**Who it is for**
- A distributor of teaching kits sells to schools and hobby shops. Each year it compares us with other kits and counts returns.
- It wants a desktop robot arm kit with five motors and a wired controller. Learners from ten years up build it, then drive it by hand.
- Volume: 20,000 kits a year.

**What it must do**
- Five powered motions: base turn, shoulder, elbow, wrist roll and grip.
- Lift 130 g at full stretch without tipping.
- Reach at least 320 mm from the shoulder axis.
- Travel at least 300° at the base, 100° at the shoulder, 120° at the elbow and 300° at the wrist.
- Grip objects up to 45 mm wide.
- Turn every joint at 12°/s or faster, with all five motions usable at once.
- Stop when the control is released, and hold its pose with the load.
- Survive a learner who keeps driving into an end stop or a shut grip.

**Limits**
- Base within a 200 mm square.
- Controller within 150 × 90 × 55 mm, held in two hands.
- At most 1.8 kg with batteries.
- Runs on standard 1.5 V household cells. One set lasts ten lesson hours.
- Indoor use, dry, 10 to 35 °C.
- Electric toy safety to IEC 62115.

**Teaching needs**
- The working mechanism stays visible, and learners can see which motor is live.
- Built with common hand tools and no soldering. Small drive units may come assembled.

**Maker**
- We are a mid-sized toy and instrument maker with moulding, machining, press work and assembly. Regular suppliers cover castings, springs, rubber, turned parts, extrusions, circuit boards, printed prototypes, motors and fasteners.

**Design reasoning**

**What the stretched arm asks for**

I start with the arm held level. I place the shoulder 122 mm from the elbow and the fingertips about 239 mm beyond that, so the reach is 361 mm. The payload sits between the pads, 350 mm out: 0.13 kg × 9.81 × 0.35 m = 0.45 N m. I estimate the arm itself at 380 g with its centre 0.155 m out, which adds 0.58 N m. The shoulder therefore needs about 1.0 N m. The same sum at the elbow gives about 0.5 N m.

Tipping decides where the batteries go. The feet put the nearest tipping line 82 mm from the base axis. About that line the arm and payload pull with roughly 0.6 N m. Base and tower, at an estimated 435 g, resist with only 0.35 N m, so cells in the controller would let the arm fall over. Four D cells in the base add 560 g and raise the resistance to 0.8 N m. They take one lobe each of a cross-shaped base, 178 mm over opposite lobes.

**One gearmotor, five times**

Learners should meet one drive unit and understand all five. I take a small 3 V brushed motor that runs at 0.7 mN m and 12,000 rpm unloaded. Four stages of 8 to 31 teeth and one of 8 to 30 give 845:1. At 92% a mesh, the output is 0.0007 × 845 × 0.66 = 0.39 N m. That can't lift the arm directly, so each heavy joint gets one more open gear pair, which is also good to look at.

The shoulder uses 10 teeth on 45. A 16-tooth pinion would give just 1.0 N m there, with nothing spare. It would also depend on tooth friction to hold the arm: the motor's drag of about 0.27 mN m through 2,378:1 is 0.64 N m. With 10 teeth the drag holds 0.27 mN m × 3,805 = 1.03 N m before any help from tooth friction. The elbow can afford 16 teeth, which lets it turn at 26°/s. A worm would lock better, but it would lose much of the little power I have.

The base motor rides in the tower and walks a 14-tooth pinion round a fixed 74-tooth gear. The turntable slides on the rim of the base's cone, and a flanged centre post keeps it down against an uplift of roughly 12 N. All motor wires drop through the post, which works because the base turns less than once.

**Learners who don't let go**

A stalled motor would put about 8 N m on the shoulder. On the 45-tooth gear's 22.5 mm pitch radius that is 360 N, or about 165 MPa at the root of an acetal tooth 6.2 mm wide (form factor 0.35). The tooth would strip, so every axis needs a clutch.

A ratcheting clutch would let go between clicks and drop a loaded arm. Shoulder and elbow therefore get dry friction clutches on the joint itself, where a knock on the hand meets them before the small gears. A 60 N wave washer presses the acetal gear onto a 24° nylon cone. The effective arm is 19.1 / sin 24° + 15.9 = 63 mm, so at a friction of 0.25 one washer passes 0.94 N m and two nested ones pass 1.9 N m. Flat faces of the same size would pass only 1.05 N m with two washers, too close to the load. Steel shims make both packs equally high.

In the base and grip units the second gear slips inside the gearbox. Torque is small there, so a 3 N spring is enough and the output slips at 0.27 N m. The hand is nearly balanced about its roll axis, so a slit acetal cup that clicks in eight notches will do for the wrist.

**A grip that stays parallel**

Simple pivoting jaws of this length would lean 24° each on a 45 mm object, close to where rubber starts to slip. I use two 31 mm links a side, so the pads stay parallel. A rack moves one link by a crank, and gear segments carry the motion to the other side. Each finger presses with about 5 N. The pads toe in by 1.1° to take up the splay that I expect from pivot play. At clutch slip the rack sees about 50 N, which pushes its pinion away with nearly 20 N. The gearmotor's pilot therefore sits in a round seat, and two screws inside the forearm's mouth hold the hand halves shut.

**Shells, gears and their moulds**

At 20,000 kits with many small bosses, ribs and seats, injection moulding suits nearly everything. The shells are smoke-tinted polycarbonate, tough and clear enough to show the gears. Walls are 1.8 mm, or 2 mm in the base, with about half a degree to one degree of draft. Tower, arm and hand split along their middle planes, so wires and all motors but the base's go into an open half.

Gear cases and their lids are transparent ABS, which shrinks little and evenly. It costs more than black ABS, but that would hide the small gears. Gears, links and rack are acetal. The clutch cones, the safety clutch wheels and the centre post are nylon. The gear guards are blanked from 1.2 mm steel and nickel plated. The finger pads are die-cut rubber. Motors, lamps, cells, battery contacts, washers, pins and screws are bought.

**Eight wires to the controller**

Reversing each motor with a double-pole switch would take ten motor wires and two supply wires. I tap the four cells in the middle for +3 V and −3 V. Each motor returns to the tap, and one centre-off lever joins its other lead to either rail. That takes five lines and two rail wires. An eight-core ribbon carries them, with the tap between the two rails. The contacts are stainless spring strip, riveted to the switch board.

A running motor takes 0.54 A and its lamp 0.07 A, so five on one rail draw 3.05 A, under that rail's 3.5 A resettable fuse. Each motor has its own 0.75 A fuse for a jam. The lamp across each motor shows which one is live.

**Building it**

The factory builds the gearmotors, solders the leads and rivets the switch contacts. The learner works back from the fingers: hand, forearm, upper arm, tower. Each link is set into the open half of the next, and its wires are laid in slots, so no wire is threaded through a closed shell. One M4 bolt draws each heavy joint together, with its nut trapped in a bush. The tower goes onto the base last, then the plugs, cells and base bottom. Four screws hold the bottom, and they open the base for new cells.

**Check against the brief**

The changes named below aren't in the model yet: its levers, for one, still leave a released motor open but for its lamp.

- Payload: met by calculation. The shoulder is rated at 1.5 N m for 1.0, the elbow at 0.75 for 0.5.
- Tipping: met by estimate, 0.8 N m against 0.6.
- Reach: met, 361 mm.
- Travel: met, with 350°, 120°, 135° and 340°.
- Grip opening: met, 50 mm.
- Speed: met by calculation only for one motor at 3 V. The base is slowest at 14°/s. At rated load it needs 2.6 V for the required 12°/s, and the shoulder 2.5 V. Part-used cells give less, as do fresh ones at 3 A, so this is missed over a set's life. A faster motor has to be worked out before release, with its torque, drag and current.
- All five at once: not yet shown for current. It is 3.05 A against 3.5 A, but the fuse holds about a tenth less at 35 °C, which leaves almost nothing. A larger fuse must be chosen that still protects the ribbon and its 4 A pins. The cells sag at that draw, so the faster motor's speed is then to be tested.
- Holding the pose: to be tested. The drag alone gives 1.03 N m against about 1.02, so the margin rests on tooth friction.
- Stopping on release: missed when a loaded arm is being lowered. The motor is left open but for its lamp, so the arm runs on by some degrees. Before release, each lever must short its motor when let go, so that it brakes. One leaf can't do that: with one wing on a rail, the other would still touch the tap and short two cells. It takes two leaves a lever, each with a rest contact above it, whose stroke and force have to be worked out. The motor's line goes to the first leaf, that leaf's rest contact to the second leaf, and only the second one's rest contact to the tap, so no pressed leaf joins a rail to the tap; the run-on that remains is to be tested.
- Abuse at the stops: every axis has a clutch. Slip torque and wear are to be tested, as is the shoulder mesh, which I expect to part by about 0.3 mm at slip.
- Base: met, 178 mm. Controller: met, 131 × 80 × 47 mm with its levers.
- Mass: met by estimate, 1.5 kg.
- Household cells: met, four D cells.
- 10 to 35 °C: to be tested, above all for the clutches' torque and for the resettable fuses, which carry less when warm.
- Ten lesson hours: to be tested. One motor running throughout takes about 6 Ah, shared by two pairs of cells.
- IEC 62115: to be tested.
- Visible working: met for the shoulder's large gear, the elbow gears and the links. The small gears turn in clear cases; the view of them, the shoulder's pinion, the rack and the base gear through the smoked shells is to be tested, as are the transparent ABS's shrinkage and the motor's snap claws.
- Live motors shown: by a lamp each, behind smoked plastic. Whether it is bright enough in a lit classroom is to be tested.
- Hand tools, no solder: met in layout. The forces to press in the finger pins, the joints' spacers and the centre post are to be tested.

There are no position sensors. The learner's eye closes the loop.

design.py (build123d, millimetres) builds the pieces and their assembly, and ends with product, the parts list, where each made piece names the folder of its shop programs. Its other words: bodies: what moves as one, the first standing still; joins: how the copies of a body hold; joints: a tree, each at 0 in the pose drawn; flexible: thin and springy; stops: copies that meet at the end of a range; loops: pins that close a linkage; couples: gears, screws, belts and cables; cables: drawn only; order: each copy with the way it comes from, and how far; show: about six seconds of the product at work; along: threaded on before the wire is fixed; bends: pressed aside as the other moves; yearly: how many are made in a year; spec: the ratings, loads, sizes and flows of such a product; drives: what moves each axis; tools: tool points with their payload. Part 1 of 3:

FILE: design.py
"""Five-motor desktop robot arm kit with a wired five-lever controller."""
import functools
import math

from build123d import *


# Mouldings
WALL = 1.8
DRAFT = 0.8
PLAY = 0.2
RIB = 1.3
# Tapping screws: thread, clearance hole, pilot, boss, recess for the head
SMALL = dict(d=2.2, clear=2.4, pilot=1.75, boss=4.6, recess=5.4)
LARGE = dict(d=2.9, clear=3.2, pilot=2.3, boss=5.8, recess=6.6)
WIDE_RECESS = dict(SMALL, recess=6.6)
SEAT = 1.8  # plastic under a screw's head
SPIGOT = 0.8  # a boss enters its cup so far
PRESSED = 0.1  # a bought spring is drawn so far into what it presses on; its name gives its free size

SHOULDER_HEIGHT = 150
UPPER_ARM = 122
SHOULDER_AT = (0, 4.5)  # pivots, from the axis of the upper arm's tube
ELBOW_AT = (UPPER_ARM, -2)
FOREARM_PIVOT = (0, -5.7)  # from the axis of the forearm's tube
HEADING, LEAN, BEND, ROLL, SPREAD = 220, 31, 50, -58, 30
LOBE_TURN = 45
SHOULDER_RANGE, ELBOW_RANGE, WRIST_RANGE = (-30, 90), (-15, 120), (-170, 170)

# Base
FOOT = 1
BASE_SEAM, BASE_TOP, BASE_WALL = 11, 44, 2
LOBE_REACH, LOBE_WIDTH, LOBE_CORNER, DRUM_R = 89, 85, 5, 72
CONE_FOOT_R, CONE_TOP_R, CONE_TOP = 70.5, 58.5, 57
WELL_R, WELL_FLOOR = 50, 52.5
BASE_SCREW_R, BASE_JOINT = 40, 40
CELL_D, CELL_L, CELL_PIP, CELL_ROOM = 34.2, 60, 1.5, 34.5  # IEC LR20 (D) cell at its largest; the shortest is 59.5 overall
CELL_R, CELL_Z, CRADLE_AT = 68, 22, 14
CONTACT_AT = {1: 31.8, -1: 37}  # faces of the plus and the minus plate, on either side of a bay's middle
CONTACT_W, CONTACT_H, CONTACT_T, CONTACT_BARB, CONTACT_TAG = 16, 18, 0.4, 0.3, (3, 4.5, 1.5)  # the tag's width, length and hole
BUTTON_D, BUTTON_H = 6, 0.6
COIL_WIRE, COIL_FOOT, COIL_TIP, COIL_TURNS, COIL_FREE = 0.8, 12, 6, 5, 15  # 1 N/mm, so 6 N on the shortest cell and 8 N on the longest
RAIL_MOUTH, RAIL_GROOVE, RAIL_LIP, RAIL_GAP = 12, 0.6, 1.1, 13.2  # a cell's pip passes the gap and its flat end doesn't
MARK_AT, MARK_L, MARK_H = (CELL_R + 9, 22), 7, 0.4  # the poles' signs in a bay's roof
BOARD_T = 1.6
BASE_BOARD_X, BASE_BOARD_L, BASE_BOARD_W, BASE_BOARD_Z, BASE_BOARD_CORNER = -40, 54, 32, 33, 3
BASE_BOARD_HOLES = [(-9, 0), (22.5, 0)]
# Connectors: JST XH for the motors, JST VH for the cells, Molex KK 254 for the ribbon. row: the pins from the body's middle
XH = dict(ways=2, pitch=2.5, length=7.4, width=5.75, row=0.525, shroud=7, plug=7.75, mated=9.8)
VH = dict(ways=3, pitch=3.96, length=11.8, width=8.5, row=-0.55, wall=1.7, pin=1.14, pin_l=7.7, mated=16.5, hole=1.7)
KK = dict(ways=8, pitch=2.54, length=20.8, width=5.8, row=0.5, wall=1, pin=0.64, pin_l=7.5, mated=16)
WAFER = 3.2
INLET_X, SUPPLY_AT = -21.5, (12, -9.6)
OUTLETS = [(-9, -10), (0, -10), (9, 10), (0, 10), (-9, 10)]
DECK_R, DECK_TOP, DECK_T = 56, 62, 2
LUG_W, LUG_R, LUG_LOW, STOP_W = 8, 64.5, 54, 2.6
POST_D, POST_FLANGE_D, POST_SCREW_R, WIRE_HOLE = 18, 23, 5.9, (12.5, 6.6)  # the motors' plugs pass the hole
POST_FLATS, POST_SOCKET, POST_GRIP = 16.4, 2, 0.04
DOWEL_D, DOWEL_R, DOWEL_L = 4, 18, 2.8  # under the base gear
BASE_MODULE, BASE_TEETH, BASE_PINION = 0.7, 74, 14
BASE_DRIVE_ANGLE, BASE_DRIVE_TURN = 80, 183

# Tower, seen from the side: x forward, y up
TOWER_FOOT, ARCH_R, ARCH_Y = 28, 24, 142
FRAME_Z, GAP_Y = 17.5, 111
LEFT_COVER_Z, RIGHT_COVER_Z, COVER_EDGE, COVER_GAP = 47, 57.5, 2.5, 0.3
WINDOW_Y, WINDOW_Z = 129, 47.5
LEFT_COVER_SCREWS = [(x, y) for x in (-20.5, 20.5) for y in (67.5, 118)]
RIGHT_COVER_SCREWS = [(-20.5, 79), (20.5, 79), (19, 120)]
FRAME_SCREWS = [(-20.5, 95), (20.5, 95)]
TOWER_GUIDE, FLANGE_LIP = (12, 101.5), 8.5  # the wires' slot, and the edges of the lips over the post's flange
DECK_SCREW_X, DECK_SCREW_Z, DECK_PILOT_L = 22, 9.5, 12
BASE_LAMP, SHOULDER_LAMP = (-1.5, 86.5), (19, 108)
SHOULDER_DRIVE_ANGLE, SHOULDER_DRIVE_TURN, SHOULDER_DRIVE_Z = 259, 272, 36.7
SHOULDER_WEB_AT = 6  # two webs tie the journal's boss to the gearmotor's pocket, so far beside the line of centres

# Upper arm and forearm: x along the tube, y towards its back
UPPER_R, FORE_R = 27.5, 25
GAP_Z, TONGUE_Z, TONGUE_R = 15, 14.6, 12
UPPER_ROOT = [(38, -29), (21.5, 10), (25.5, 29)]
UPPER_TONGUE = [(2.6, -27), (39, -27), (39, 22.5), (26, 22.5)]
UPPER_SCOOP, FORK = (69, -29), (101, -15)
CHEEK_AT, CHEEK_R, CHEEK_BACK = (119.5, -1), 17.5, (109, 29)
UPPER_SCREWS = [(60, -18.7), (60, 18.7), (105.3, -0.4)]
UPPER_RINGS, RING_T, RING_DEPTH, ELBOW_LAMP = [52, 98], 1.1, 5, (88, 14)
UPPER_GUIDES, GUIDE_CHEEK = [10, 13.5], 3  # the wires' slot in each ring, and the web beside it
CHEEK_WEBS, CHEEK_WEB_Z = [-15, 90, 175], 20  # their angles round the elbow, and their edge
ELBOW_DRIVE_ANGLE, ELBOW_DRIVE_TURN, ELBOW_DRIVE_Z = 175, 170, 26
COLLAR_R = 16
FORE_ROOT = [(5, 29.9), (5, 17.5), (24.5, -9.4), (30, -15.5), (55, -29.9)]
TONGUE_FROM, TONGUE_KNEE, TONGUE_TO, TONGUE_BACK, TONGUE_BELLY = 5, 22, 36, 17, 14.5
FORE_END, CUFF_R, CUFF_L = 115, 26.2, 3.5
FORE_SCREWS = [(25.5, 19), (82, 19), (82, -19)]  # the rear one stands clear of the gearmotor
HUMP_FROM, HUMP_TO, HUMP_SLOPE = 48, 75.5, 5.5
WRIST_DRIVE_X, WRIST_DRIVE_TURN = 30, 30
WRIST_LAMP, FORE_RING, FORE_RING_DEPTH = (72, 9), 72.5, 4.5
ELBOW_SLOT, ELBOW_SLOT_Z = (100, 275), 3.2  # angles round the pivot between which the wires enter the tongue
JOURNAL_D, JOURNAL_BOSS, BUSH_END, PLUG, PLUG_L = 11.4, 16, 26, 8, 8.6
PLUG_GRIP = 0.06  # by which a spacer's square is larger than its socket, and a bush's smaller
BOLT_D, NUT_AF, NUT_T, NUT_H, NUT_SEAT = 4, 7, 3.2, 5, 17  # ISO 4762 M4 and ISO 10511 M4
ELBOW_LUG = (14.5, 2.4, 7)  # from the pivot, thickness and length
STOP_Z = 11  # the stops reach so far in beside a tongue

# Hand: x from the elbow, y the way the jaws open
HAND_R, HAND_REAR, PALM_REAR, DOME_END = 23, 92, 153, 189
NECK_R, NECK_BORE, NECK_X, NECK_FLANGE_R, NECK_FLANGE_T = 17, 15.2, 86.6, 20, 2
BULKHEAD_X, WRIST_BORE, WRIST_NOTCH_TO, WRIST_NOTCHES, WRIST_LIFT, WRIST_FLANK = 90.2, 9.5, 92.7, 8, 0.7, 42
WRIST_LUG_R, WRIST_LUG_W, HAND_WIRES = 22.6, 3.5, (-15, -11.5)
PALM_Z, PALM_FRONT, PALM_CORNER, PALM_HEEL = 14.5, 192, (170, 36.7), 25
PALM_BRIDGE, SLOT_X, DOME_LIP = 6.4, 164, 0.7
HAND_NOTCH = (124, 132, 21.3, 6.3)
INNER_PIVOT, LINK_OFFSET = (173, 20.5), (-2.5, 10.5)
HAND_SCREWS, HAND_JOINT = [(161.5, 23.5), (161.5, -23.5)], 9
SLEEVE_SCREWS = [(108, 17.5), (108, -17.5)]  # inside the forearm's mouth; they keep the halves shut against the thrust of the rack's teeth
GRIP_DRIVE = (145, 0.9, 8.7)
GRIP_LAMP = (150, 8)
LINK, LINK_W, LINK_Z, LINK_GAP, LINK_WEB, LINK_WEB_L, LINK_PIN = 31, 9, 12.2, 8.6, 2.2, 23, 4
SEGMENT_TEETH, SEGMENT_Z, CRANK_R, CRANK_ANGLE, CRANK_D = 41, 2, 15, -159, 3
FINGER_Z, FINGER_R, FINGER_L, PAD_FROM, PAD_Y, PAD_T, FINGER_PIN = 8.2, 4.3, 35.6, 13.2, -16, 1.5, 2
FINGER_PIN_L = 24
TOE_IN = 1.1  # degrees by which the pads' tips lead, since the pivots' play splays the fingers so far when they clamp
FINGER_RIBS = [-7, 0.3, 10]
OPENING = 50
RACK_X, RACK_W, RACK_T, RACK_HALF, RACK_TAIL = 147.3, 8, 2.4, 10, 15
RACK_BAR, RACK_GUIDE_END = (2.8, 6.5), 6.5  # the toothed bar across the rack, and the end of its far guide
GRIP_WEB_Z = 10  # the edge of the web beside the rack, where the lamp's wires pass over it
GATE_DIMPLE = (3, 0.4)

# Clutch gears and their pinions
MODULE, CLUTCH_TEETH, GEAR_W, GEAR_GAP = 1, 45, 6.5, 2.3
SMALL_PINION, ELBOW_PINION, SHIFT = 10, 16, 0.45
ROOT_R, FLARE_R = 0.45, 1.5  # in modules: the fillet at a tooth's root, and the blend from a wheel's flank into its flare
GUARD_D, GUARD_T = 48, 1.2
CLOSER = 0.12  # modules by which each pinion stands closer to its wheel, since the bearings' play lets them part under load
SPACER_R, SPACER_T, CONE_ANGLE, CONE_WEAR, CLUTCH_WEB = 19.6, 2.3, 24, 0.5, 1.8
HUB_R, HUB_WALL, HUB_RIBS, PEG_D, PEG_R = 12.35, 1.8, 8, 3, 8
SHIM_BORE, SHIM_D, SHIM_T = 25, 35, 0.2  # DIN 988
WAVE_BORE, WAVE_D, WAVE_T, WAVE_H, WAVE_FREE, WAVE_FORCE = 29, 34.6, 0.4, 1.7, 3.8, 60  # wave washer of a 6202 bearing, and its push in N
WAVE_COUNTS = (2, 1)  # nested at the shoulder and at the elbow
SHIM_COUNTS = (1, 3)  # both packs are equally high, so that the guard stays clear of the gear when the nylon cone swells

# Gearmotor: z along the output from the case's face
BOX_MODULE, BOX_PINION, BOX_WHEEL, BOX_SHIFT = 0.5, 8, 31, 0.55
LAST_MODULE, BOX_OUTPUT = 0.6, 30
BOX_L, BOX_FACE, BOX_WALL, LID_T, WHEEL_ROOM = 20, 2, 1.3, 2, 9.7
WHEEL_W, PINION_W, LAST_WHEEL_W, MOTOR_PINION_W, GEAR_PLAY, WHEEL_GAP = 1.3, 3.5, 3.2, 3, 0.1, 0.3
WEB_FROM, WEB_TO, WEB_T, LAST_WEB_T = 2.8, 5.7, 0.9, 1.8  # a wheel's sunk web, which takes the gate
SAFETY_D, SAFETY_FLANGE, SAFETY_HUB, SAFETY_STEM, SAFETY_GRIP = 11, 0.8, 5, 3.3, 0.08
BOW_BORE, BOW_T, BOW_H, BOW_FREE, BOW_FORCE = 5.2, 0.12, 0.5, 1, 3  # curved spring washer, and its push in N
MOTOR_X, SECOND_PIN_ANGLE = 19.2, -30
BOX_SCREWS = [(2, 11.8), (1.2, -11.9)]
AXLE_D, AXLE_L, AXLE_BOSS, AXLE_GRIP = 1.5, 19, 3.4, 0.02
POST_FLAT, POST_SLIT = 1.45, 1.2  # the lid's post, where the first wheel passes it
SHAFT_D, SQUARE, SHAFT_OUT, PILOT_D, PILOT_H = 6.4, 4.6, 8.5, 9, 1.5
STUB_D, STUB_SQUARE, STUB = 5.2, 4.2, 5
DC_MOTOR_D = 20.1  # can diameter
DC_MOTOR_FLATS = [15.1]  # thickness over the can's flats; none if it is round
DC_MOTOR_BODY = 25  # length of the can and its end cap
DC_MOTOR_CAP = 5  # length of the end cap
DC_MOTOR_TABS = 3  # length of the terminals behind it
DC_MOTOR_SHAFT = 2  # shaft diameter, round
DC_MOTOR_SHAFT_L = 9  # shaft's end from the front
DC_MOTOR_BOSS = 6.1  # boss round the shaft, diameter
DC_MOTOR_BOSS_H = 1.6  # boss height
DC_MOTOR_SCREWS = []  # threads in the front from the middle, along x; none if it is clamped
DC_MOTOR_THREAD = 0  # their thread
DC_MOTOR_VENTS = []  # cooling windows in the can, height; none if closed
TAB_AT = DC_MOTOR_D * 0.33
SOCKET_L, SOCKET_WALL, CLAW_W, CLAW_BARB, CLAW_L = 6, 1, 4, 0.45, 22
LAMP_D, LAMP_L = 3.2, 6.4  # T-1 bulb
SLEEVE_D, LAMP_GRIP, LAMP_SEAT = 4.5, 2.8, 4.3  # its silicone sleeve and the seat that squeezes it
LAMP_MOUTHS = [42.1, 16.5, 16, 14.5]  # of the sockets in tower cover, upper arm, forearm and hand

# Controller: x across, y back from its front face
PAD_PLACE, PAD_TURN = (-191.8, -91.5, 0), -16.5
BOX_HALF, BOX_DEPTH, BOX_SEAM, BOX_TOP, BELLY, BOX_CORNER, BOX_EDGE = 65.5, 80, 18, 37, 5, 11, 3
LEVERS = [(-43, 53), (-21.5, 36), (0, 18), (21.5, 36), (43, 53)]
CONTROLLER_SCREWS = [(-43, 11), (43, 11), (-21.5, 63), (21.5, 63)]
SWITCH_BOARD_W, SWITCH_BOARD_L, SWITCH_BOARD_Y, SWITCH_BOARD_Z, SWITCH_BOARD_CORNER = 116, 67.4, 36, 19, 3
LEVER_Z, LEVER_TOP, LEVER_FOOT, LEVER_TIP, LEVER_SWING = 27, 47, (15.5, 9), (11, 5), 5.5
LEVER_AXLE_D, LEVER_AXLE_L, LEVER_TOE, LEVER_ARM = 3, 23, 12.5, (7, 1.8)
LEAF_T, LEAF_W, LEAF_TIP_W, LEAF_TAPER, LEAF_SEAT, LEAF_BEND_R, LEAF_FOOT = 0.2, 11.5, 6, (3, 11.5), 5, 1.2, 13.7
LEAF_LEGS, LEAF_TURNS = [LEAF_SEAT / 2, 9.6, 0.3, 0.4], [8, -43, 60]
LEAF_FREE = 2  # degrees by which a wing is bent further than it sits under its toe
RIVET_D, RIVET_HOLE, RIVET_AT, RIVET_HEAD = 2, 2.1, 2.7, (3.5, 1.2)
CORES, CORE_D, RIBBON_Y, RIBBON_PITCH, RIBBON_CLAMP = KK["ways"], 1.1, 60, 2, 0.9
CORE_NETS = ["BASE", "SHOULDER", "-3V", "GND", "+3V", "ELBOW", "WRIST", "GRIP"]
WIRE_D, WIRE_PITCH, SUPPLY_WIRE_D, WIRE_SLOT = 0.9, 1, 1.3, 1.3


def polar(radius, angle, centre=(0, 0)):
    return centre[0] + radius * math.cos(math.radians(angle)), centre[1] + radius * math.sin(math.radians(angle))


def bearing(a, b):
    return math.degrees(math.atan2(b[1] - a[1], b[0] - a[0]))


def included(a, b, opposite):
    """The angle between sides a and b of a triangle."""
    return math.degrees(math.acos((a * a + b * b - opposite * opposite) / (2 * a * b)))


def centres(module, *counts):
    return module * (sum(counts) / 2 - CLOSER)


STAGE, LAST_STAGE = centres(BOX_MODULE, BOX_PINION, BOX_WHEEL), centres(LAST_MODULE, BOX_PINION, BOX_OUTPUT)
MOTOR_AT = (MOTOR_X, 0)
SECOND_PIN = polar(LAST_STAGE, SECOND_PIN_ANGLE)  # its wheels pass clear of the motor's pinion
FIRST_PIN = polar(STAGE, bearing(MOTOR_AT, SECOND_PIN) - included(STAGE, math.dist(MOTOR_AT, SECOND_PIN), STAGE), MOTOR_AT)
COMPOUND_L = WHEEL_W + PINION_W
LEVELS = [LID_T - BOX_L + GEAR_PLAY + row * (COMPOUND_L + GEAR_PLAY) + axle * (WHEEL_W + WHEEL_GAP) for row in (0, 1) for axle in (0, 1)]
BOX_RATIO = (BOX_WHEEL / BOX_PINION) ** 4 * BOX_OUTPUT / BOX_PINION
BOX_CIRCLES = [(0, 0, 11), (*FIRST_PIN, WHEEL_ROOM), (*SECOND_PIN, WHEEL_ROOM), (*MOTOR_AT, 4.3), *((*at, 2.5) for at in BOX_SCREWS)]
BASE_DRIVE = polar(centres(BASE_MODULE, BASE_TEETH, BASE_PINION), BASE_DRIVE_ANGLE)
SHOULDER_DRIVE = polar(centres(MODULE, CLUTCH_TEETH, SMALL_PINION), SHOULDER_DRIVE_ANGLE, (0, SHOULDER_HEIGHT))
ELBOW_DRIVE = polar(centres(MODULE, CLUTCH_TEETH, ELBOW_PINION), ELBOW_DRIVE_ANGLE, ELBOW_AT)
ELBOW_GEAR_Z, SHOULDER_GEAR_Z = ELBOW_DRIVE_Z + GEAR_GAP, SHOULDER_DRIVE_Z + GEAR_GAP
OUTER_PIVOT = (INNER_PIVOT[0] + LINK_OFFSET[0], INNER_PIVOT[1] + LINK_OFFSET[1])
CRANK_AT = polar(CRANK_R, CRANK_ANGLE + SPREAD, INNER_PIVOT)
SHUT, WIDE = (math.degrees(math.asin((gap / 2 - PAD_Y - INNER_PIVOT[1]) / LINK)) for gap in (0.1, OPENING))
RACK_PITCH_Z = GRIP_DRIVE[2] - MODULE * (SMALL_PINION / 2 + SHIFT - CLOSER)
RACK_BACK = -SEGMENT_Z - PLAY - RACK_T
CRANK_MID = INNER_PIVOT[1] + CRANK_R * sum(math.sin(math.radians(CRANK_ANGLE + a)) for a in (SHUT, WIDE)) / 2
RACK_STROKE = CRANK_MID - polar(CRANK_R, CRANK_ANGLE + WIDE, INNER_PIVOT)[1]  # each way

ADD, CUT, KEEP = Mode.ADD, Mode.SUBTRACT, Mode.INTERSECT
UP = (Align.CENTER, Align.CENTER, Align.MIN)


# Sketches

def outline(points, inset=0):
    with BuildSketch() as sketch:
        Polygon(*(points if sum(a[0] * b[1] - a[1] * b[0] for a, b in zip(points, [*points[1:], points[0]])) > 0 else points[::-1]), align=None)
        if inset:
            offset(amount=-inset, kind=Kind.INTERSECTION)
    return sketch.sketch


def oblong(x0, x1, y0, y1, radius=0):
    with BuildSketch() as sketch:
        with Locations(((x0 + x1) / 2, (y0 + y1) / 2)):
            RectangleRounded(abs(x1 - x0), abs(y1 - y0), radius) if radius else Rectangle(abs(x1 - x0), abs(y1 - y0))
    return sketch.sketch


def belt(circles, grow=0):
    """The taut outline round circles (x, y, r); r = 0 is a sharp corner."""
    circles = [(x, y, r + grow) for x, y, r in circles]
    turns = [2 * math.pi * k / 1440 + 0.001 for k in range(1440)]
    outermost = [max(circles, key=lambda c: c[0] * math.cos(t) + c[1] * math.sin(t) + c[2]) for t in turns]
    ring = [c for c, before in zip(outermost, outermost[-1:] + outermost) if c != before]
    ways = [bearing(a, b) - math.degrees(math.acos((a[2] - b[2]) / math.dist(a[:2], b[:2]))) for a, b in zip(ring, ring[1:] + ring[:1])]
    with BuildSketch() as sketch:
        with BuildLine():
            for k, (a, b) in enumerate(zip(ring, ring[1:] + ring[:1])):
                if a[2] > 0:
                    CenterArc(a[:2], a[2], ways[k - 1], (ways[k] - ways[k - 1]) % 360)
                Line(polar(a[2], ways[k], a), polar(b[2], ways[k], b))
        make_face()
    return sketch.sketch


def corners(points):
    return [(x, y, 0) for x, y in points]


def carried(circles, at, turn):
    """Points or circles of the gearmotor, where it sits at that place and angle."""
    return [(*polar(math.hypot(c[0], c[1]), bearing((0, 0), c) + turn, at), *c[2:]) for c in circles]


def teeth(module, count, shift=0):
    """A 20 degree involute spur gear with a tooth on the x axis. The teeth of a wheel with negative shift flare below their working flanks; shifted teeth have filleted roots."""
    pressure, pitch = math.radians(20), module * count / 2
    base, root = pitch * math.cos(pressure), pitch - module * (1.25 - shift)
    tip = pitch + module * (shift + (0.8 if shift > 0 else 1))

    def half(radius):
        roll = math.acos(min(base / radius, 1))
        return math.degrees((math.pi / 2 + 2 * shift * math.tan(pressure) - 0.08) / count + math.tan(pressure) - pressure - math.tan(roll) + roll)

    low = root + 0.65 * module if shift < 0 else base if base > root + 0.1 * module else root
    foot = 180 / count - math.degrees(0.28 * module / root) if shift < 0 else half(low)
    radii = (low, 0.6 * low + 0.4 * tip, tip)
    with BuildLine() as tooth:
        for middle, side in ((0, 1), (360 / count, -1)):
            ThreePointArc(*(polar(r, middle + side * half(r)) for r in radii))
            if low > root:
                Line(polar(root, middle + side * foot), polar(low, middle + side * half(low)))
        Line(polar(tip, -half(tip)), polar(tip, half(tip)))
        Line(polar(root, foot), polar(root, 360 / count - foot))
        if shift < 0:
            fillet([v for v in tooth.vertices() if math.isclose(math.hypot(v.X, v.Y), low)], FLARE_R * module)
        if shift:
            fillet([v for v in tooth.vertices() if math.isclose(math.hypot(v.X, v.Y), root)], min(ROOT_R * module, low - root))
    face = Face(Wire([edge.rotate(Axis.Z, 360 * k / count) for k in range(count) for edge in tooth.edges()]))
    return Sketch([face if face.normal_at().Z > 0 else -face])


def square_drive(flats, d, play=0):
    """A square that is cut from a shaft of that diameter."""
    with BuildSketch() as sketch:
        Rectangle(flats + play, flats + play)
        Circle((d - 0.2 + play) / 2, mode=KEEP)
    return sketch.sketch


def vee(point, depth, flank):
    """A detent or its notch, with its point on the x axis. It widens so deep along x, and its flanks rise at that angle."""
    half = abs(depth) / math.tan(math.radians(flank))
    return outline([(point, -0.1), (point + depth, -half - 0.1), (point + depth, half + 0.1), (point, 0.1)])


def can(grow=0):
    """The section of the motor; its flats face along x."""
    with BuildSketch() as sketch:
        Circle(DC_MOTOR_D / 2 + grow)
        Rectangle(DC_MOTOR_FLATS[0] + 2 * grow, 2 * DC_MOTOR_D, mode=KEEP)
    return sketch.sketch


# Features, most of them along z, the way the moulds open

def straight(sketch, start, end, mode=ADD):
    extrude(Pos(0, 0, start) * sketch, amount=abs(end - start), dir=(0, 0, math.copysign(1, end - start)), mode=mode)


def tapered(sketch, start, end, draft=DRAFT):
    """A prism that has the sketch's size at start and narrows towards end."""
    face = sketch.faces()[0]
    prism = Solid.extrude_taper(face if face.normal_at().Z > 0 else -face, (0, 0, abs(end - start)), draft)
    return (prism if end > start else prism.mirror(Plane.XY)).moved(Location((0, 0, start)))


def drafted(sketch, start, end, mode=ADD, draft=DRAFT):
    add(tapered(sketch, start, end, draft), mode=mode)


def lean(depth, draft=DRAFT):
    return abs(depth) * math.tan(math.radians(draft))


def rib(x0, x1, y0, y1, root, tip, mode=ADD, draft=0.6):
    """A rib or pocket that has these sizes at its tip and widens towards its root."""
    more = lean(tip - root, draft)
    drafted(oblong(min(x0, x1) - more, max(x0, x1) + more, min(y0, y1) - more, max(y0, y1) + more), root, tip, mode, draft)


def post(places, d, root, tip, mode=ADD, draft=0.6):
    """Round bosses or recesses of diameter d at the tip, which widen towards the root."""
    radii = (d / 2 + lean(tip - root, draft), d / 2)
    with Locations(*[(x, y, min(root, tip)) for x, y in places]):
        Cone(*(radii if tip > root else radii[::-1]), abs(tip - root), align=UP, mode=mode)


def pin(places, d, start, end, mode=ADD):
    with Locations(*[(x, y, min(start, end)) for x, y in places]):
        Cylinder(d / 2, abs(end - start), align=UP, mode=mode)


def bore(places, d, mouth, end):
    """Cored holes of diameter d at the mouth, which narrow by the least draft."""
    post(places, d - 2 * lean(end - mouth, 0.55), mouth, end, CUT, 0.55)


def lead_in(places, d, mouth, way, size=0.3):
    """A 45 degree chamfer at the mouth of holes that run the way +1 or -1."""
    post(places, d - 0.1, mouth, mouth + way * (size + 0.05), CUT, 45)


def rod(radius, x0, x1, y=0, z=0, mode=ADD):
    """A cylinder along x."""
    with Locations(((x0 + x1) / 2, y, z)):
        Cylinder(radius, abs(x1 - x0), rotation=(0, 90, 0), mode=mode)


def turned(points, axis=Axis.Z, mode=ADD):
    """Revolves (radius, z) points about z, or (x, radius) points about x with the seam below the parting."""
    revolve((Plane.XZ * outline(points)) if axis == Axis.Z else (Rot(-90, 0, 0) * outline(points)), axis, mode=mode)


ORIGIN = [(0, 0)]


# The gearmotor. The five are alike but for the safety clutch that two of them have

def gear_room(grow=0):
    return belt([(x, y, r - BOX_WALL) for x, y, r in BOX_CIRCLES[:4]], grow)


def make_gear_case():
    """The axles are pressed through the whole of its face, in which their knurled ends sit."""
    rim = LID_T - BOX_L
    with BuildPart() as room:
        drafted(gear_room(0.05), rim, -BOX_FACE, draft=0.55)
        post(BOX_SCREWS, 3.8, -BOX_FACE, rim, CUT, 0.55)
        post([FIRST_PIN], AXLE_BOSS, -BOX_FACE, LEVELS[2] + COMPOUND_L + GEAR_PLAY, CUT)
    with BuildPart() as case:
        drafted(belt(BOX_CIRCLES), rim, 0, draft=0.55)
        add(room.part, mode=CUT)
        post(ORIGIN, PILOT_D - 0.1, 0, PILOT_H)
        pin(ORIGIN, SHAFT_D + PLAY, -BOX_FACE, PILOT_H, CUT)
        lead_in(ORIGIN, SHAFT_D + PLAY, -BOX_FACE, 1)
        pin([FIRST_PIN, SECOND_PIN], AXLE_D - AXLE_GRIP, rim, 0, CUT)
        lead_in([FIRST_PIN, SECOND_PIN], AXLE_D - AXLE_GRIP, 0, -1, 0.2)
        for mouth in (rim, 0):
            bore(BOX_SCREWS, SMALL["pilot"], mouth, rim / 2)
    return case.part


CAN_END = -BOX_L - DC_MOTOR_BODY + DC_MOTOR_CAP - GEAR_PLAY
CLAW_AT = DC_MOTOR_D / 2 + 0.05


def claw_windows():
    """The room inside the motor's two claws, through which the mould forms their barbs."""
    return [tapered(oblong(MOTOR_X - CLAW_W / 2 - 0.8, MOTOR_X + CLAW_W / 2 + 0.8, side * (CLAW_AT - 2.6), side * (CLAW_AT + 0.2)), LID_T - BOX_L, CAN_END, 0.55) for side in (1, -1)]


def make_gear_lid():
    """The motor is centred by its boss and kept from turning by its flats; two claws snap behind its can."""
    rim, tip = LID_T - BOX_L, -BOX_L - CLAW_L
    back = CLAW_AT + SOCKET_WALL + 0.2
    claw = [(CLAW_AT, rim), (CLAW_AT - CLAW_BARB - 0.05, CAN_END), (CLAW_AT - CLAW_BARB - 0.05, CAN_END - 0.4), (CLAW_AT + 0.1, tip), (back - 0.25, tip), (back, rim)]
    with BuildPart() as claws:
        extrude(Plane.YZ.offset(MOTOR_X) * outline(claw), CLAW_W, both=True)
        mirror(about=Plane.XZ)
        rib(MOTOR_X - CLAW_W / 2, MOTOR_X + CLAW_W / 2, -DC_MOTOR_D, DC_MOTOR_D, rim, tip, KEEP)
    with BuildSketch() as stand:
        Circle(AXLE_BOSS / 2)
        add([oblong(POST_FLAT, AXLE_BOSS, -AXLE_BOSS, AXLE_BOSS), oblong(0, AXLE_BOSS, -POST_SLIT / 2, POST_SLIT / 2)], mode=CUT)
    with BuildPart() as lid:
        drafted(belt(BOX_CIRCLES), rim, -BOX_L)
        drafted(Pos(*MOTOR_AT) * can(SOCKET_WALL + 0.2), rim, -BOX_L - SOCKET_L)
        drafted(Pos(*MOTOR_AT) * can(0.12), -BOX_L - SOCKET_L, -BOX_L, CUT, 0.55)
        add(claws.part)
        add(claw_windows(), mode=CUT)
        straight(Pos(*SECOND_PIN) * Rot(0, 0, bearing(SECOND_PIN, FIRST_PIN)) * stand.sketch, rim, LEVELS[1] - GEAR_PLAY)
        bore([MOTOR_AT], DC_MOTOR_BOSS + 0.1, -BOX_L, rim)
        pin(ORIGIN, STUB_D + PLAY - 0.1, -BOX_L, rim, CUT)
        lead_in(ORIGIN, STUB_D + PLAY - 0.1, rim, -1)
        for axle, mouth in ((FIRST_PIN, rim), (SECOND_PIN, LEVELS[1] - GEAR_PLAY)):
            pin([axle], AXLE_D + 0.04, -AXLE_L - 0.1, mouth, CUT)
            lead_in([axle], AXLE_D + 0.04, mouth, -1)
        pin(BOX_SCREWS, SMALL["clear"], -BOX_L, rim, CUT)
    return lid.part


def make_motor_pinion():
    with BuildPart() as gear:
        straight(teeth(BOX_MODULE, BOX_PINION, BOX_SHIFT), 0, MOTOR_PINION_W)
        pin(ORIGIN, DC_MOTOR_SHAFT - 0.08, 0, MOTOR_PINION_W, CUT)
    return gear.part


def compound(wheel, web, module, length):
    """A wheel of that width, whose back is sunk down to its web, and a pinion of that module."""
    with BuildPart() as gear:
        straight(teeth(BOX_MODULE, BOX_WHEEL, -BOX_SHIFT), 0, wheel)
        post(ORIGIN, 2 * WEB_TO, 0, wheel - web, CUT)
        post(ORIGIN, 2 * WEB_FROM, wheel - web, 0)
        straight(teeth(module, BOX_PINION, BOX_SHIFT), wheel, length)
        pin(ORIGIN, AXLE_D + 0.1, 0, length, CUT)
    return gear.part


OUTPUT_BACK, OUTPUT_FRONT = LEVELS[3] + LAST_WHEEL_W + WHEEL_GAP, -BOX_FACE - GEAR_PLAY


def make_compound_gear():
    return compound(WHEEL_W, WEB_T, BOX_MODULE, COMPOUND_L)


def make_last_gear():
    return compound(LAST_WHEEL_W, LAST_WEB_T, LAST_MODULE, OUTPUT_FRONT - LEVELS[3])


# In the gearmotors of base and gripper the second gear is a friction clutch, which slips at the stops or when the jaws shut.
# From the lid's side: cap, curved spring washer, wheel, and the pinion's flange. Its pieces are drawn about the cap's back.

SAFETY_FACE = SAFETY_FLANGE + BOW_H + WEB_T


def make_safety_cap():
    """Its stem is pressed into the pinion's hub up to the flange, which sets the spring's height."""
    with BuildPart() as cap:
        pin(ORIGIN, SAFETY_D, 0, SAFETY_FLANGE)
        pin(ORIGIN, SAFETY_STEM + SAFETY_GRIP, SAFETY_FLANGE, SAFETY_FACE - GEAR_PLAY)
        chamfer(cap.faces().sort_by(Axis.Z)[-1].edges(), 0.15)
        pin(ORIGIN, AXLE_D + 0.1, 0, SAFETY_FACE, CUT)
    return cap.part


def make_safety_spring():
    """At its fitted height, which is half of its free one. Its two ends stand on z = 0, and its crown presses on the wheel's web."""
    with BuildSketch(Plane.XZ) as bow:
        with BuildLine():
            arcs = [ThreePointArc((-SAFETY_D / 2, z), (0, BOW_H + PRESSED - BOW_T + z), (SAFETY_D / 2, z)) for z in (0, BOW_T)]
            for end in (0, 1):
                Line(arcs[0] @ end, arcs[1] @ end)
        make_face()
    with BuildPart() as washer:
        extrude(bow.sketch, SAFETY_D, both=True)
        pin(ORIGIN, SAFETY_D - 0.02, -1, 1, KEEP)
        pin(ORIGIN, BOW_BORE, -1, 1, CUT)
    return washer.part


def make_safety_wheel():
    with BuildPart() as wheel:
        straight(teeth(BOX_MODULE, BOX_WHEEL, -BOX_SHIFT), SAFETY_FACE - WHEEL_W, SAFETY_FACE)
        post(ORIGIN, 2 * WEB_TO, SAFETY_FACE - WHEEL_W, SAFETY_FACE - WEB_T, CUT)
        pin(ORIGIN, SAFETY_HUB + GEAR_PLAY, 0, SAFETY_FACE, CUT)
    return wheel.part


def make_safety_pinion():
    with BuildPart() as gear:
        pin(ORIGIN, SAFETY_HUB, SAFETY_FLANGE, SAFETY_FACE)
        pin(ORIGIN, SAFETY_STEM, SAFETY_FLANGE, SAFETY_FACE, CUT)
        pin(ORIGIN, SAFETY_D, SAFETY_FACE, SAFETY_FACE + SAFETY_FLANGE)
        straight(teeth(BOX_MODULE, BOX_PINION, BOX_SHIFT), SAFETY_FACE + SAFETY_FLANGE, COMPOUND_L)
        pin(ORIGIN, AXLE_D + 0.1, 0, COMPOUND_L, CUT)
    return gear.part


def make_output_gear():
    """The last wheel with its double-ended shaft; both ends are square."""
    with BuildPart() as gear:
        straight(teeth(LAST_MODULE, BOX_OUTPUT, -BOX_SHIFT), OUTPUT_BACK, OUTPUT_FRONT)
        post(ORIGIN, 13, OUTPUT_FRONT, OUTPUT_BACK + 2.4, CUT)
        post(ORIGIN, SHAFT_D + 1.4, OUTPUT_BACK + 2.4, OUTPUT_FRONT)
        post(ORIGIN, SHAFT_D - 0.04, OUTPUT_FRONT, PILOT_H)
        post(ORIGIN, STUB_D - 0.1, OUTPUT_BACK, -BOX_L, draft=0.55)
        straight(square_drive(SQUARE, SHAFT_D), PILOT_H, SHAFT_OUT)
        straight(square_drive(STUB_SQUARE, STUB_D), -BOX_L, -BOX_L - STUB)
        for end in (0, -1):
            chamfer(gear.faces().sort_by(Axis.Z)[end].edges(), 0.3)
        for mouth in (SHAFT_OUT, -BOX_L - STUB):
            bore(ORIGIN, 1.8, mouth, OUTPUT_BACK)
    return gear.part


def pinion(module, count, width=GEAR_W):
    with BuildPart() as gear:
        straight(teeth(module, count, SHIFT), 0, width)
        if module * count > 12:
            post(ORIGIN, module * (count - 4.4), width, 2, CUT)
            post(ORIGIN, SHAFT_D + 2.2, 2, width)
        straight(square_drive(SQUARE, SHAFT_D, -0.04), 0, width, CUT)
        lead_in(ORIGIN, SQUARE, 0, 1, 0.6)
    return gear.part


def make_drive_pinion():
    return pinion(MODULE, SMALL_PINION)


def make_elbow_pinion():
    return pinion(MODULE, ELBOW_PINION)


def make_base_pinion():
    return pinion(BASE_MODULE, BASE_PINION, DECK_TOP - GEAR_GAP - WELL_FLOOR - PLAY)


def dc_motor_helper(width, top, length):
    with BuildSketch(Plane.XY.offset(top)) as outline:
        Circle(width / 2)
        for flats in DC_MOTOR_FLATS:
            Rectangle(width + 1, flats + width - DC_MOTOR_D, mode=Mode.INTERSECT)
    return extrude(outline.sketch, -length)


def make_dc_motor_motor():
    top = Align.CENTER, Align.CENTER, Align.MAX
    with BuildPart() as motor:
        add(dc_motor_helper(DC_MOTOR_D, 0, DC_MOTOR_BODY - DC_MOTOR_CAP))
        fillet(motor.faces().sort_by(Axis.Z)[-1].edges(), 0.9)  # the can is drawn from sheet
        add(dc_motor_helper(DC_MOTOR_D - 1, DC_MOTOR_CAP - DC_MOTOR_BODY, DC_MOTOR_CAP))  # plastic end cap
        Cylinder(DC_MOTOR_BOSS / 2, DC_MOTOR_BOSS_H, align=(Align.CENTER, Align.CENTER, Align.MIN))
        Cylinder(DC_MOTOR_SHAFT / 2 + 0.02, 2 * DC_MOTOR_BOSS_H + 2, mode=Mode.SUBTRACT)
        with Locations((0, 0, -DC_MOTOR_BODY)):
            Cylinder(DC_MOTOR_BOSS / 2, DC_MOTOR_TABS / 2, align=top)  # rear bearing
        with Locations((-DC_MOTOR_D * 0.33, 0, -DC_MOTOR_BODY), (DC_MOTOR_D * 0.33, 0, -DC_MOTOR_BODY)):
            Box(0.4, DC_MOTOR_D * 0.1, DC_MOTOR_TABS, align=top)  # terminals
        for x in DC_MOTOR_SCREWS:
            with Locations((x, 0, 0)):
                Cylinder(DC_MOTOR_THREAD / 2, 6, mode=Mode.SUBTRACT)
        for high in DC_MOTOR_VENTS:
            with Locations((0, DC_MOTOR_D / 2, -high), (0, -DC_MOTOR_D / 2, -high)):
                Box(DC_MOTOR_D * 0.35, 4, high, mode=Mode.SUBTRACT)
    return motor.part


def make_dc_motor_shaft():
    with BuildPart() as shaft:
        with Locations((0, 0, -DC_MOTOR_BOSS_H - 0.9)):
            Cylinder(DC_MOTOR_SHAFT / 2, DC_MOTOR_SHAFT_L + DC_MOTOR_BOSS_H + 0.9, align=(Align.CENTER, Align.CENTER, Align.MIN))
        chamfer(shaft.edges().group_by(Axis.Z)[-1], 0.2)
    return shaft.part


def make_lamp():
    with BuildPart() as lamp:
        pin(ORIGIN, LAMP_D, 0, LAMP_L)
        fillet(lamp.edges().group_by(Axis.Z)[-1], 1.4)
    return lamp.part


def make_lamp_sleeve():
    with BuildPart() as sleeve:
        pin(ORIGIN, SLEEVE_D, 0, LAMP_GRIP)
        pin(ORIGIN, LAMP_D - 0.2, 0, LAMP_GRIP, CUT)
    return sleeve.part


# The friction clutch of shoulder and elbow. Wave washers under the guard press the gear onto the spacer's cone, which is left dry.
# It holds with the same torque at every angle, also while it slips. The bolt is run home on the spacer's hub, which sets the washers' height.
# Spacer and bush are the joint's two journals. Their tapered squares plug into the tongue, and the same bolt draws them in.

CONE_SLOPE = math.tan(math.radians(CONE_ANGLE))
CONE_SEAT = SPACER_T + CONE_WEAR
SHIM_Z = CONE_SEAT + CLUTCH_WEB
WAVE_Z = [SHIM_Z + count * SHIM_T for count in SHIM_COUNTS]
GUARD_Z = [seat + WAVE_H + (count - 1) * WAVE_T for seat, count in zip(WAVE_Z, WAVE_COUNTS)]
PEGS = [(-PEG_R, 0), (PEG_R, 0)]


def make_clutch_gear():
    width = GEAR_W - 0.3
    with BuildPart() as gear:
        straight(teeth(MODULE, CLUTCH_TEETH, -SHIFT), 0, width)
        post(ORIGIN, 2 * (SPACER_R - CONE_SEAT * CONE_SLOPE), 0, CONE_SEAT, CUT, CONE_ANGLE)
        post(ORIGIN, SHIM_D + PLAY, width, SHIM_Z, CUT)
        pin(ORIGIN, 2 * HUB_R + PLAY, 0, width, CUT)
    return gear.part


def make_clutch_shim():
    with BuildPart() as shim:
        pin(ORIGIN, SHIM_D, 0, SHIM_T)
        pin(ORIGIN, SHIM_BORE, 0, SHIM_T, CUT)
    return shim.part


def make_clutch_spring():
    """Three waves, at its working height; its crests press on the guard."""
    wave = (WAVE_H + PRESSED - WAVE_T) / 2
    rims = [Edge.make_spline([(*polar(d / 2, a), wave + wave * math.cos(math.radians(3 * a))) for a in range(0, 360, 10)], periodic=True) for d in (WAVE_BORE, WAVE_D)]
    with BuildPart() as washer:
        extrude(Face.make_surface_from_curves(*rims), amount=WAVE_T, dir=(0, 0, 1))
    return washer.part


def journal(length, square):
    """It narrows from z = 0 down to the tongue's face, and ends in the square."""
    post(ORIGIN, JOURNAL_D, 0, -length, draft=0.55)
    drafted(oblong(-square / 2, square / 2, -square / 2, square / 2, 1), -length, -length - PLUG_L, draft=0.55)


def spacer(height, hub):
    """A cone, and a ribbed hub of that height which centres the gear. Two pegs keep the guard from turning under the bolt's head."""
    length = height - TONGUE_Z
    with BuildPart() as spoke:
        rib(JOURNAL_D / 2 - 1.5, HUB_R - 1, -RIB / 2, RIB / 2, SPACER_T, hub - 0.3)
    with BuildPart() as part:
        post(ORIGIN, 2 * (SPACER_R - SPACER_T * CONE_SLOPE), 0, SPACER_T, draft=CONE_ANGLE)
        post(ORIGIN, 2 * HUB_R - 0.1, SPACER_T, hub)
        chamfer(part.faces().sort_by(Axis.Z)[-1].edges(), 0.4)
        post(ORIGIN, 2 * (HUB_R - HUB_WALL), hub, SPACER_T, CUT)
        post(ORIGIN, JOURNAL_D - 1.8, SPACER_T, hub)
        with PolarLocations(0, HUB_RIBS):
            add(spoke.part)
        post(PEGS, PEG_D, SPACER_T, hub + GUARD_T)
        journal(length, PLUG + PLUG_GRIP)
        chamfer(part.faces().sort_by(Axis.Z)[0].edges(), 0.4)
        for mouth in (-length - PLUG_L, hub):
            post(ORIGIN, BOLT_D + 0.3, mouth, -length, CUT, 0.55)
    return part.part


def make_shoulder_spacer():
    return spacer(SHOULDER_GEAR_Z, GUARD_Z[0])


def make_elbow_spacer():
    return spacer(ELBOW_GEAR_Z, GUARD_Z[1])


def make_pivot_bush():
    length = BUSH_END - TONGUE_Z
    with BuildPart() as bush:
        journal(length, PLUG - PLUG_GRIP)
        chamfer(bush.faces().sort_by(Axis.Z)[0].edges(), 0.4)
        with BuildSketch() as pocket:
            RegularPolygon(NUT_AF / 2 + 0.18, 6, major_radius=False)
        drafted(pocket.sketch, 0, NUT_SEAT - BUSH_END, CUT, 0.55)
        post(ORIGIN, BOLT_D + 0.3, -length - PLUG_L, NUT_SEAT - BUSH_END, CUT, 0.55)
    return bush.part


GUARD_HOLE, PEG_HOLE = BOLT_D + 0.3, PEG_D + PLAY


def make_gear_guard():
    with BuildPart() as guard:
        pin(ORIGIN, GUARD_D, 0, GUARD_T)
        pin(ORIGIN, GUARD_HOLE, 0, GUARD_T, CUT)
        pin(PEGS, PEG_HOLE, 0, GUARD_T, CUT)
    return guard.part


CLUTCH_FROM = WRIST_DRIVE_X + BOX_L + 0.3
CLUTCH_L, CLUTCH_STEM = WRIST_NOTCH_TO - 0.5 - CLUTCH_FROM, 8
CUP_R, CUP_L, CUP_FLOOR, CUP_WALL, CUP_SLIT, RIDGE_L = WRIST_BORE - 0.15, 12.5, 2.4, 1.1, 0.8, 2.6


def cup_slits():
    slit = tapered(oblong(CUP_R - 3, CUP_R + 1, -CUP_SLIT / 2, CUP_SLIT / 2), CLUTCH_L, CLUTCH_L - CUP_L, 0.55)
    return [slit.rotate(Axis.Z, (k + 0.5) * 360 / WRIST_NOTCHES) for k in range(WRIST_NOTCHES)]


def make_wrist_clutch():
    """A stem on the gearmotor's stub, and a slit cup whose eight ridges lie in notches of the hand's bulkhead. The wires pass outside it."""
    floor, taper = CLUTCH_L - CUP_L, lean(CUP_L, 0.6)
    with BuildPart() as clutch:
        post(ORIGIN, 2 * (CUP_R - taper), CLUTCH_L, floor - CUP_FLOOR, draft=0.55)
        with BuildSketch() as ridges:
            with PolarLocations(0, WRIST_NOTCHES):
                add(vee(WRIST_BORE + WRIST_LIFT, -WRIST_LIFT - 0.6, WRIST_FLANK))
        straight(ridges.sketch, CLUTCH_L - RIDGE_L, CLUTCH_L)
        post(ORIGIN, 2 * (CUP_R - CUP_WALL - taper), CLUTCH_L, floor, CUT)
        add(cup_slits(), mode=CUT)
        post(ORIGIN, CLUTCH_STEM, floor - CUP_FLOOR, 0)
        post(ORIGIN, STUB_D - 0.1, floor, STUB, CUT)
        straight(square_drive(STUB_SQUARE, STUB_D, -0.04), 0, STUB, CUT)
        lead_in(ORIGIN, STUB_SQUARE, 0, 1, 0.6)
    return clutch.part


# The gripper

def link_channel(length=LINK):
    """The room between a link's cheeks, which opens towards +y."""
    floor = LINK_WEB - LINK_W / 2
    with BuildPart() as channel:
        for start, low in ((-LINK_W, floor), (LINK_WEB_L, -LINK_W / 2 - 0.5)):
            more = lean(LINK_W - low)
            add(Rot(-90, 0, 0) * tapered(oblong(start - more, length + LINK_W, -LINK_GAP - more, LINK_GAP + more), LINK_W, low))
    return channel.part


def plain_link():
    with BuildPart() as link:
        for way in (1, -1):
            drafted(belt([(0, 0, LINK_W / 2), (LINK, 0, LINK_W / 2)]), 0, way * LINK_Z)
            post(ORIGIN, LINK_PIN - 0.05, way * LINK_Z, way * (PALM_Z + 0.8))
        for end in (0, -1):
            chamfer(link.faces().sort_by(Axis.Z)[end].edges(), 0.4)
        add(link_channel(), mode=CUT)
        pin([(LINK, 0)], FINGER_PIN - 0.04, -LINK_Z, LINK_Z, CUT)
    return link.part


def make_guide_link():
    return plain_link()


def segment_link(crank):
    """An inner link with its gear segment. The one with the crank has a tooth on the line of centres, its mate a gap."""
    floor = LINK_WEB - LINK_W / 2
    with BuildPart() as link:
        add(plain_link())
        with BuildSketch() as segment:
            add(teeth(MODULE, SEGMENT_TEETH), rotation=-90 - SPREAD + (not crank) * 180 / SEGMENT_TEETH)
            Polygon((0, 0), polar(30, -137.5), polar(30, -105), polar(30, -76), align=None, mode=KEEP)
            add(belt([(*polar(CRANK_R, CRANK_ANGLE), 2.5)] * crank + [(*polar(CRANK_R - 2, -135), 3), (-1, -3.5, 1), (3, -3.5, 1), (*polar(CRANK_R - 2, -90), 2)]))
            add(oblong(-30, 30, floor, 30), mode=CUT)
        straight(segment.sketch, -SEGMENT_Z + GEAR_PLAY, SEGMENT_Z - GEAR_PLAY)
        if crank:
            pin([polar(CRANK_R, CRANK_ANGLE)], CRANK_D, 0, RACK_BACK + 0.1)
    return link.part


def make_crank_link():
    return segment_link(True)


def make_geared_link():
    return segment_link(False)


RACK_SLOT, SLOT_WALL = (156.4, 167.8), 1.7

def make_rack():
    """x and z are the hand's; y = 0 is the middle of its teeth."""
    low = RACK_BACK + RACK_T
    with BuildPart() as rack:
        with BuildSketch() as plate:
            add(oblong(RACK_X, RACK_X + RACK_W, -RACK_TAIL, RACK_HALF, 1))
            add(belt([(RACK_X + RACK_W - 3, RACK_HALF - 3, 3), *((x, CRANK_MID, (CRANK_D + PLAY) / 2 + SLOT_WALL) for x in (RACK_SLOT[0] + 1.6, RACK_SLOT[1] - 2.1))]))
            with Locations((sum(RACK_SLOT) / 2, CRANK_MID)):
                SlotOverall(RACK_SLOT[1] - RACK_SLOT[0], CRANK_D + PLAY, mode=CUT)
        straight(plate.sketch, RACK_BACK, low)
        flank, root, tip = math.tan(math.radians(20)), -1.25 * MODULE, MODULE
        half = lambda height: MODULE * (math.pi / 4 - 0.04) - height * flank
        profile = [((k + 0.5) * math.pi * MODULE + side * half(h), RACK_PITCH_Z + h) for k in range(-3, 3) for side, h in ((-1, root), (-1, tip), (1, tip), (1, root))]
        with BuildSketch(mode=Mode.PRIVATE) as section:
            add(outline([(-RACK_HALF + 0.4, low), *profile, (RACK_HALF - 0.4, low)]))
            fillet(section.vertices().group_by(Axis.Y)[1].sort_by(Axis.X)[1:-1], ROOT_R * MODULE)
        with BuildPart(mode=Mode.PRIVATE) as bar:
            extrude(Plane.YZ.offset(RACK_X) * section.sketch, RACK_W, dir=(1, 0, 0))
            rib(RACK_X + RACK_BAR[0], RACK_X + RACK_BAR[1], -2 * RACK_HALF, 2 * RACK_HALF, low, RACK_PITCH_Z + 2, KEEP)
        add(bar.part)
        post([(RACK_X + RACK_W / 2, 0)], GATE_DIMPLE[0], RACK_BACK, RACK_BACK + GATE_DIMPLE[1], CUT, 20)
    return rack.part


FINGER_FACE = PAD_Y + PAD_T  # at the tip
FINGER_TIP = (FINGER_L - 0.9, FINGER_FACE + 0.9)
FINGER_HEEL = polar(FINGER_L - PAD_FROM - 1.8, 180 - TOE_IN, FINGER_TIP)
FINGER_CIRCLES = [(*LINK_OFFSET, FINGER_R), (0, 0, FINGER_R), (*FINGER_HEEL, 0.9), (*FINGER_TIP, 0.9)]
FINGER_BACK = bearing(FINGER_CIRCLES[3], LINK_OFFSET) - math.degrees(math.acos((0.9 - FINGER_R) / math.dist(FINGER_CIRCLES[3][:2], LINK_OFFSET)))
FINGER_PANELS, PANEL_DEPTH = [(3, 13.5), (15.5, 24.5), (26.5, 35)], 1.1


def finger_back():
    """The finger's outer face, from the outer pivot: x runs to the tip."""
    return Plane((*polar(FINGER_R, FINGER_BACK, LINK_OFFSET), 0), x_dir=(*polar(1, FINGER_BACK - 90), 0), z_dir=(*polar(1, FINGER_BACK), 0))


def finger_panel(x0, x1, side):
    """A shallow recess in the back, which opens towards +y."""
    floor = finger_back().offset(-PANEL_DEPTH)
    sections = [(floor * oblong(x0 - more, x1 + more, side * (0.8 - more), side * (FINGER_Z - 1.5 + more), 0.5)).wire().moved(Pos(0, rise)) for rise, more in ((0, 0), (2, 0.15))]
    return Solid.make_loft(sections, True)


def make_finger():
    with BuildSketch() as pockets:
        add(belt([(*LINK_OFFSET, FINGER_R - 2.2), (-0.5, 0, FINGER_R - 2), *corners([(PAD_FROM + 1.2, FINGER_HEEL[1] + 0.8), (FINGER_L - 4.2, FINGER_TIP[1] + 0.85)])]))
        with Locations(*[(0, y) for y in FINGER_RIBS]):
            Rectangle(4 * FINGER_L, RIB, mode=CUT)
        with Locations((0, 0), LINK_OFFSET):
            Circle(2.7, mode=CUT)
    with BuildPart() as finger:
        for way in (1, -1):
            drafted(belt(FINGER_CIRCLES), 0, way * FINGER_Z, draft=0.55)
            for pocket in pockets.faces().sort_by(SortBy.AREA)[-3:]:
                drafted(pocket, way * FINGER_Z, way * 0.8, CUT)
        add([finger_panel(*panel, side) for panel in FINGER_PANELS for side in (1, -1)], mode=CUT)
        for way in (1, -1):
            post([(0, 0), LINK_OFFSET], FINGER_PIN + 0.1, way * FINGER_Z, 0, CUT, 0.55)
    return finger.part


PAD_L, PAD_W, PAD_CORNER = FINGER_L - PAD_FROM - 0.4, 2 * FINGER_Z - 0.4, 0.8


def make_pad():
    with BuildPart() as pad:
        straight(oblong(-PAD_L / 2, PAD_L / 2, -PAD_W / 2, PAD_W / 2, PAD_CORNER), 0, PAD_T)
    return pad.part


# Half shells. Each is drawn above its parting, z = 0, and a left one is then mirrored.
# Ribs and bosses are taken out of the room before the room is taken out of the body.

def screw_columns(places, size, right, height, joint=0):
    """In a room: the right half's bosses, or the left half's cups."""
    if right:
        post(places, size["boss"], height, 0, CUT)
    else:
        post(places, size["recess"] + 2.4, height, joint, CUT)


def screw_holes(places, size, right, height, joint=0, depth=12):
    """In a shell: spigots and pilots, or recesses and clearance holes. The joint lies so far inside the left half."""
    if right:
        post(places, size["boss"] - 0.02 - 2 * lean(joint + SPIGOT, 0.6), 0, -joint - SPIGOT)
        bore(places, size["pilot"], -joint - SPIGOT, depth - joint)
    else:
        post(places, size["recess"], height, joint + SPIGOT + SEAT, CUT)
        pin(places, size["boss"] + PLAY, joint, joint + SPIGOT, CUT)
        pin(places, size["clear"], joint, height, CUT)


def lamp_socket(at, height, mouth):
    post([at], LAMP_SEAT + 2.2, height, mouth, CUT)
    pin([at], LAMP_SEAT, mouth, mouth + LAMP_GRIP + PLAY)


def slot_depth(wires):
    return wires * WIRE_PITCH + 0.6


SOCKET_FLOOR = TONGUE_Z - PLUG_L - 0.4


def pivot_column(at):
    """In a room: the tube round the pivot bolt, and the boss for the journal's square."""
    post([at], BOLT_D + 3.8, TONGUE_Z, 0, CUT)
    post([at], PLUG + 6, TONGUE_Z, SOCKET_FLOOR - 2, CUT)


def tongue_socket(at):
    drafted(Pos(*at) * oblong(-PLUG / 2, PLUG / 2, -PLUG / 2, PLUG / 2, 1), TONGUE_Z, SOCKET_FLOOR, CUT, 0.55)
    post([at], BOLT_D + 0.3, 0, SOCKET_FLOOR, CUT, 0.55)


def journal_bore(at, mouth):
    """It widens outwards as its journal does."""
    post([at], JOURNAL_D + PLAY, mouth, TONGUE_Z, CUT, 0.55)
    lead_in([at], JOURNAL_D + PLAY + 2 * lean(mouth - TONGUE_Z, 0.55), mouth, -1, 0.4)


def drive_pocket(at, turn, face, inset=0):
    """The outside of the pocket in which a gearmotor sits with its face at that height."""
    return tapered(belt(carried(BOX_CIRCLES, at, turn), WALL + 0.6 - inset), 0, face + WALL - inset)


def drive_holes(at, turn, face):
    pin([at], PILOT_D + PLAY, face - 1, face + WALL, CUT)
    lead_in([at], PILOT_D + PLAY, face, 1)
    pin(carried(BOX_SCREWS, at, turn), SMALL["clear"], face - 1, face + WALL, CUT)


def cradle(circles, start, end, way):
    """In a room: the way of a gearmotor that lies along x, into the half on that side. Circles are (y, z, r)."""
    circles = [(y, way * z, r) for y, z, r in circles]
    swept = belt(circles + [(y + math.copysign(0.8, y), z - 50, r) for y, z, r in circles], 0.1)
    return Solid.extrude((Plane.YZ.offset(start) * swept).faces()[0], (end - start, 0, 0))


# Upper arm

UPPER_HEIGHT = 30


def upper_profile(inset):
    with BuildSketch() as profile:
        Polygon(*UPPER_ROOT[::-1], UPPER_SCOOP, FORK, CHEEK_BACK, align=None)
        add(belt([(*CHEEK_AT, CHEEK_R), *corners([FORK, CHEEK_BACK])]))
        if inset:
            offset(amount=-inset, kind=Kind.INTERSECTION)
    return profile.sketch


def shrunk(sketch, inset):
    with BuildSketch() as smaller:
        add(sketch)
        if inset:
            offset(amount=-inset, kind=Kind.INTERSECTION)
    return smaller.sketch


@functools.cache
def upper_body(right, inset=0):
    with BuildPart() as body:
        turned([(0, 0), (150, 0), (150, UPPER_R - inset), (0, UPPER_R - inset)], Axis.X)
        with BuildPart(mode=Mode.PRIVATE) as side:
            drafted(upper_profile(inset), 0, UPPER_HEIGHT)
            if inset:  # the rooms of tube and tongue run into each other
                drafted(oblong(UPPER_TONGUE[1][0] - 5, UPPER_TONGUE[1][0] + 3, UPPER_TONGUE[1][1] + inset, -19), 0, TONGUE_Z - inset)
        add(side.part, mode=KEEP)
        drafted(shrunk(belt([(*SHOULDER_AT, TONGUE_R + 1), *corners(UPPER_TONGUE)]), inset), 0, TONGUE_Z - inset)
        if right:
            add(drive_pocket(ELBOW_DRIVE, ELBOW_DRIVE_TURN, ELBOW_DRIVE_Z, inset))
    return body.part


def fork_gap():
    return tapered(oblong(FORK[0] - 0.1, 145, -32, 32), 0, GAP_Z, 1)


def upper_notch():
    """Where the wires enter the tongue."""
    return tapered(oblong(-5, 5, -24.5, -17), 0, 3.2)


def elbow_lug(right):
    """It stands in from the cheek, and the back of the forearm's tongue meets it as the elbow straightens."""
    reach, thick, length = ELBOW_LUG
    face = TONGUE_FROM + 0.3 + lean(STOP_Z) - 0.05
    with BuildPart() as blank:
        rib(face - length, face, reach, reach + thick, UPPER_HEIGHT, STOP_Z, draft=DRAFT)
    return (Pos(*ELBOW_AT) * Rot(0, 0, -ELBOW_RANGE[0]) * blank.part) & upper_body(right, WALL / 3)


def upper_ring(x, guide, right):
    """A ring rib with a web across the tube's back. The forearm's wires are laid in a slot of the right half's web, and the left half's shuts it."""
    with BuildPart() as opening:
        rod(UPPER_R - RING_DEPTH, x - 2, x + 3)
        rib(x - 3, x + 4, guide - GUIDE_CHEEK, UPPER_R, UPPER_HEIGHT, 0, CUT)
    with BuildPart() as ring:
        rib(x, x + RING_T, -UPPER_R, UPPER_R, UPPER_HEIGHT, 0)
        add(opening.part, mode=CUT)
        if right:
            rib(x - 2, x + 3, guide - WIRE_SLOT / 2, guide + WIRE_SLOT / 2, 0, slot_depth(4), CUT)
            add(drive_pocket(ELBOW_DRIVE, ELBOW_DRIVE_TURN, ELBOW_DRIVE_Z, WALL), mode=CUT)
    return ring.part


def cheek_webs():
    """They run out from the elbow's journal."""
    with BuildPart() as web:
        rib(JOURNAL_D / 2, CHEEK_R, -RING_T / 2, RING_T / 2, UPPER_HEIGHT, CHEEK_WEB_Z)
    return [Pos(*ELBOW_AT) * Rot(0, 0, angle) * web.part for angle in CHEEK_WEBS]
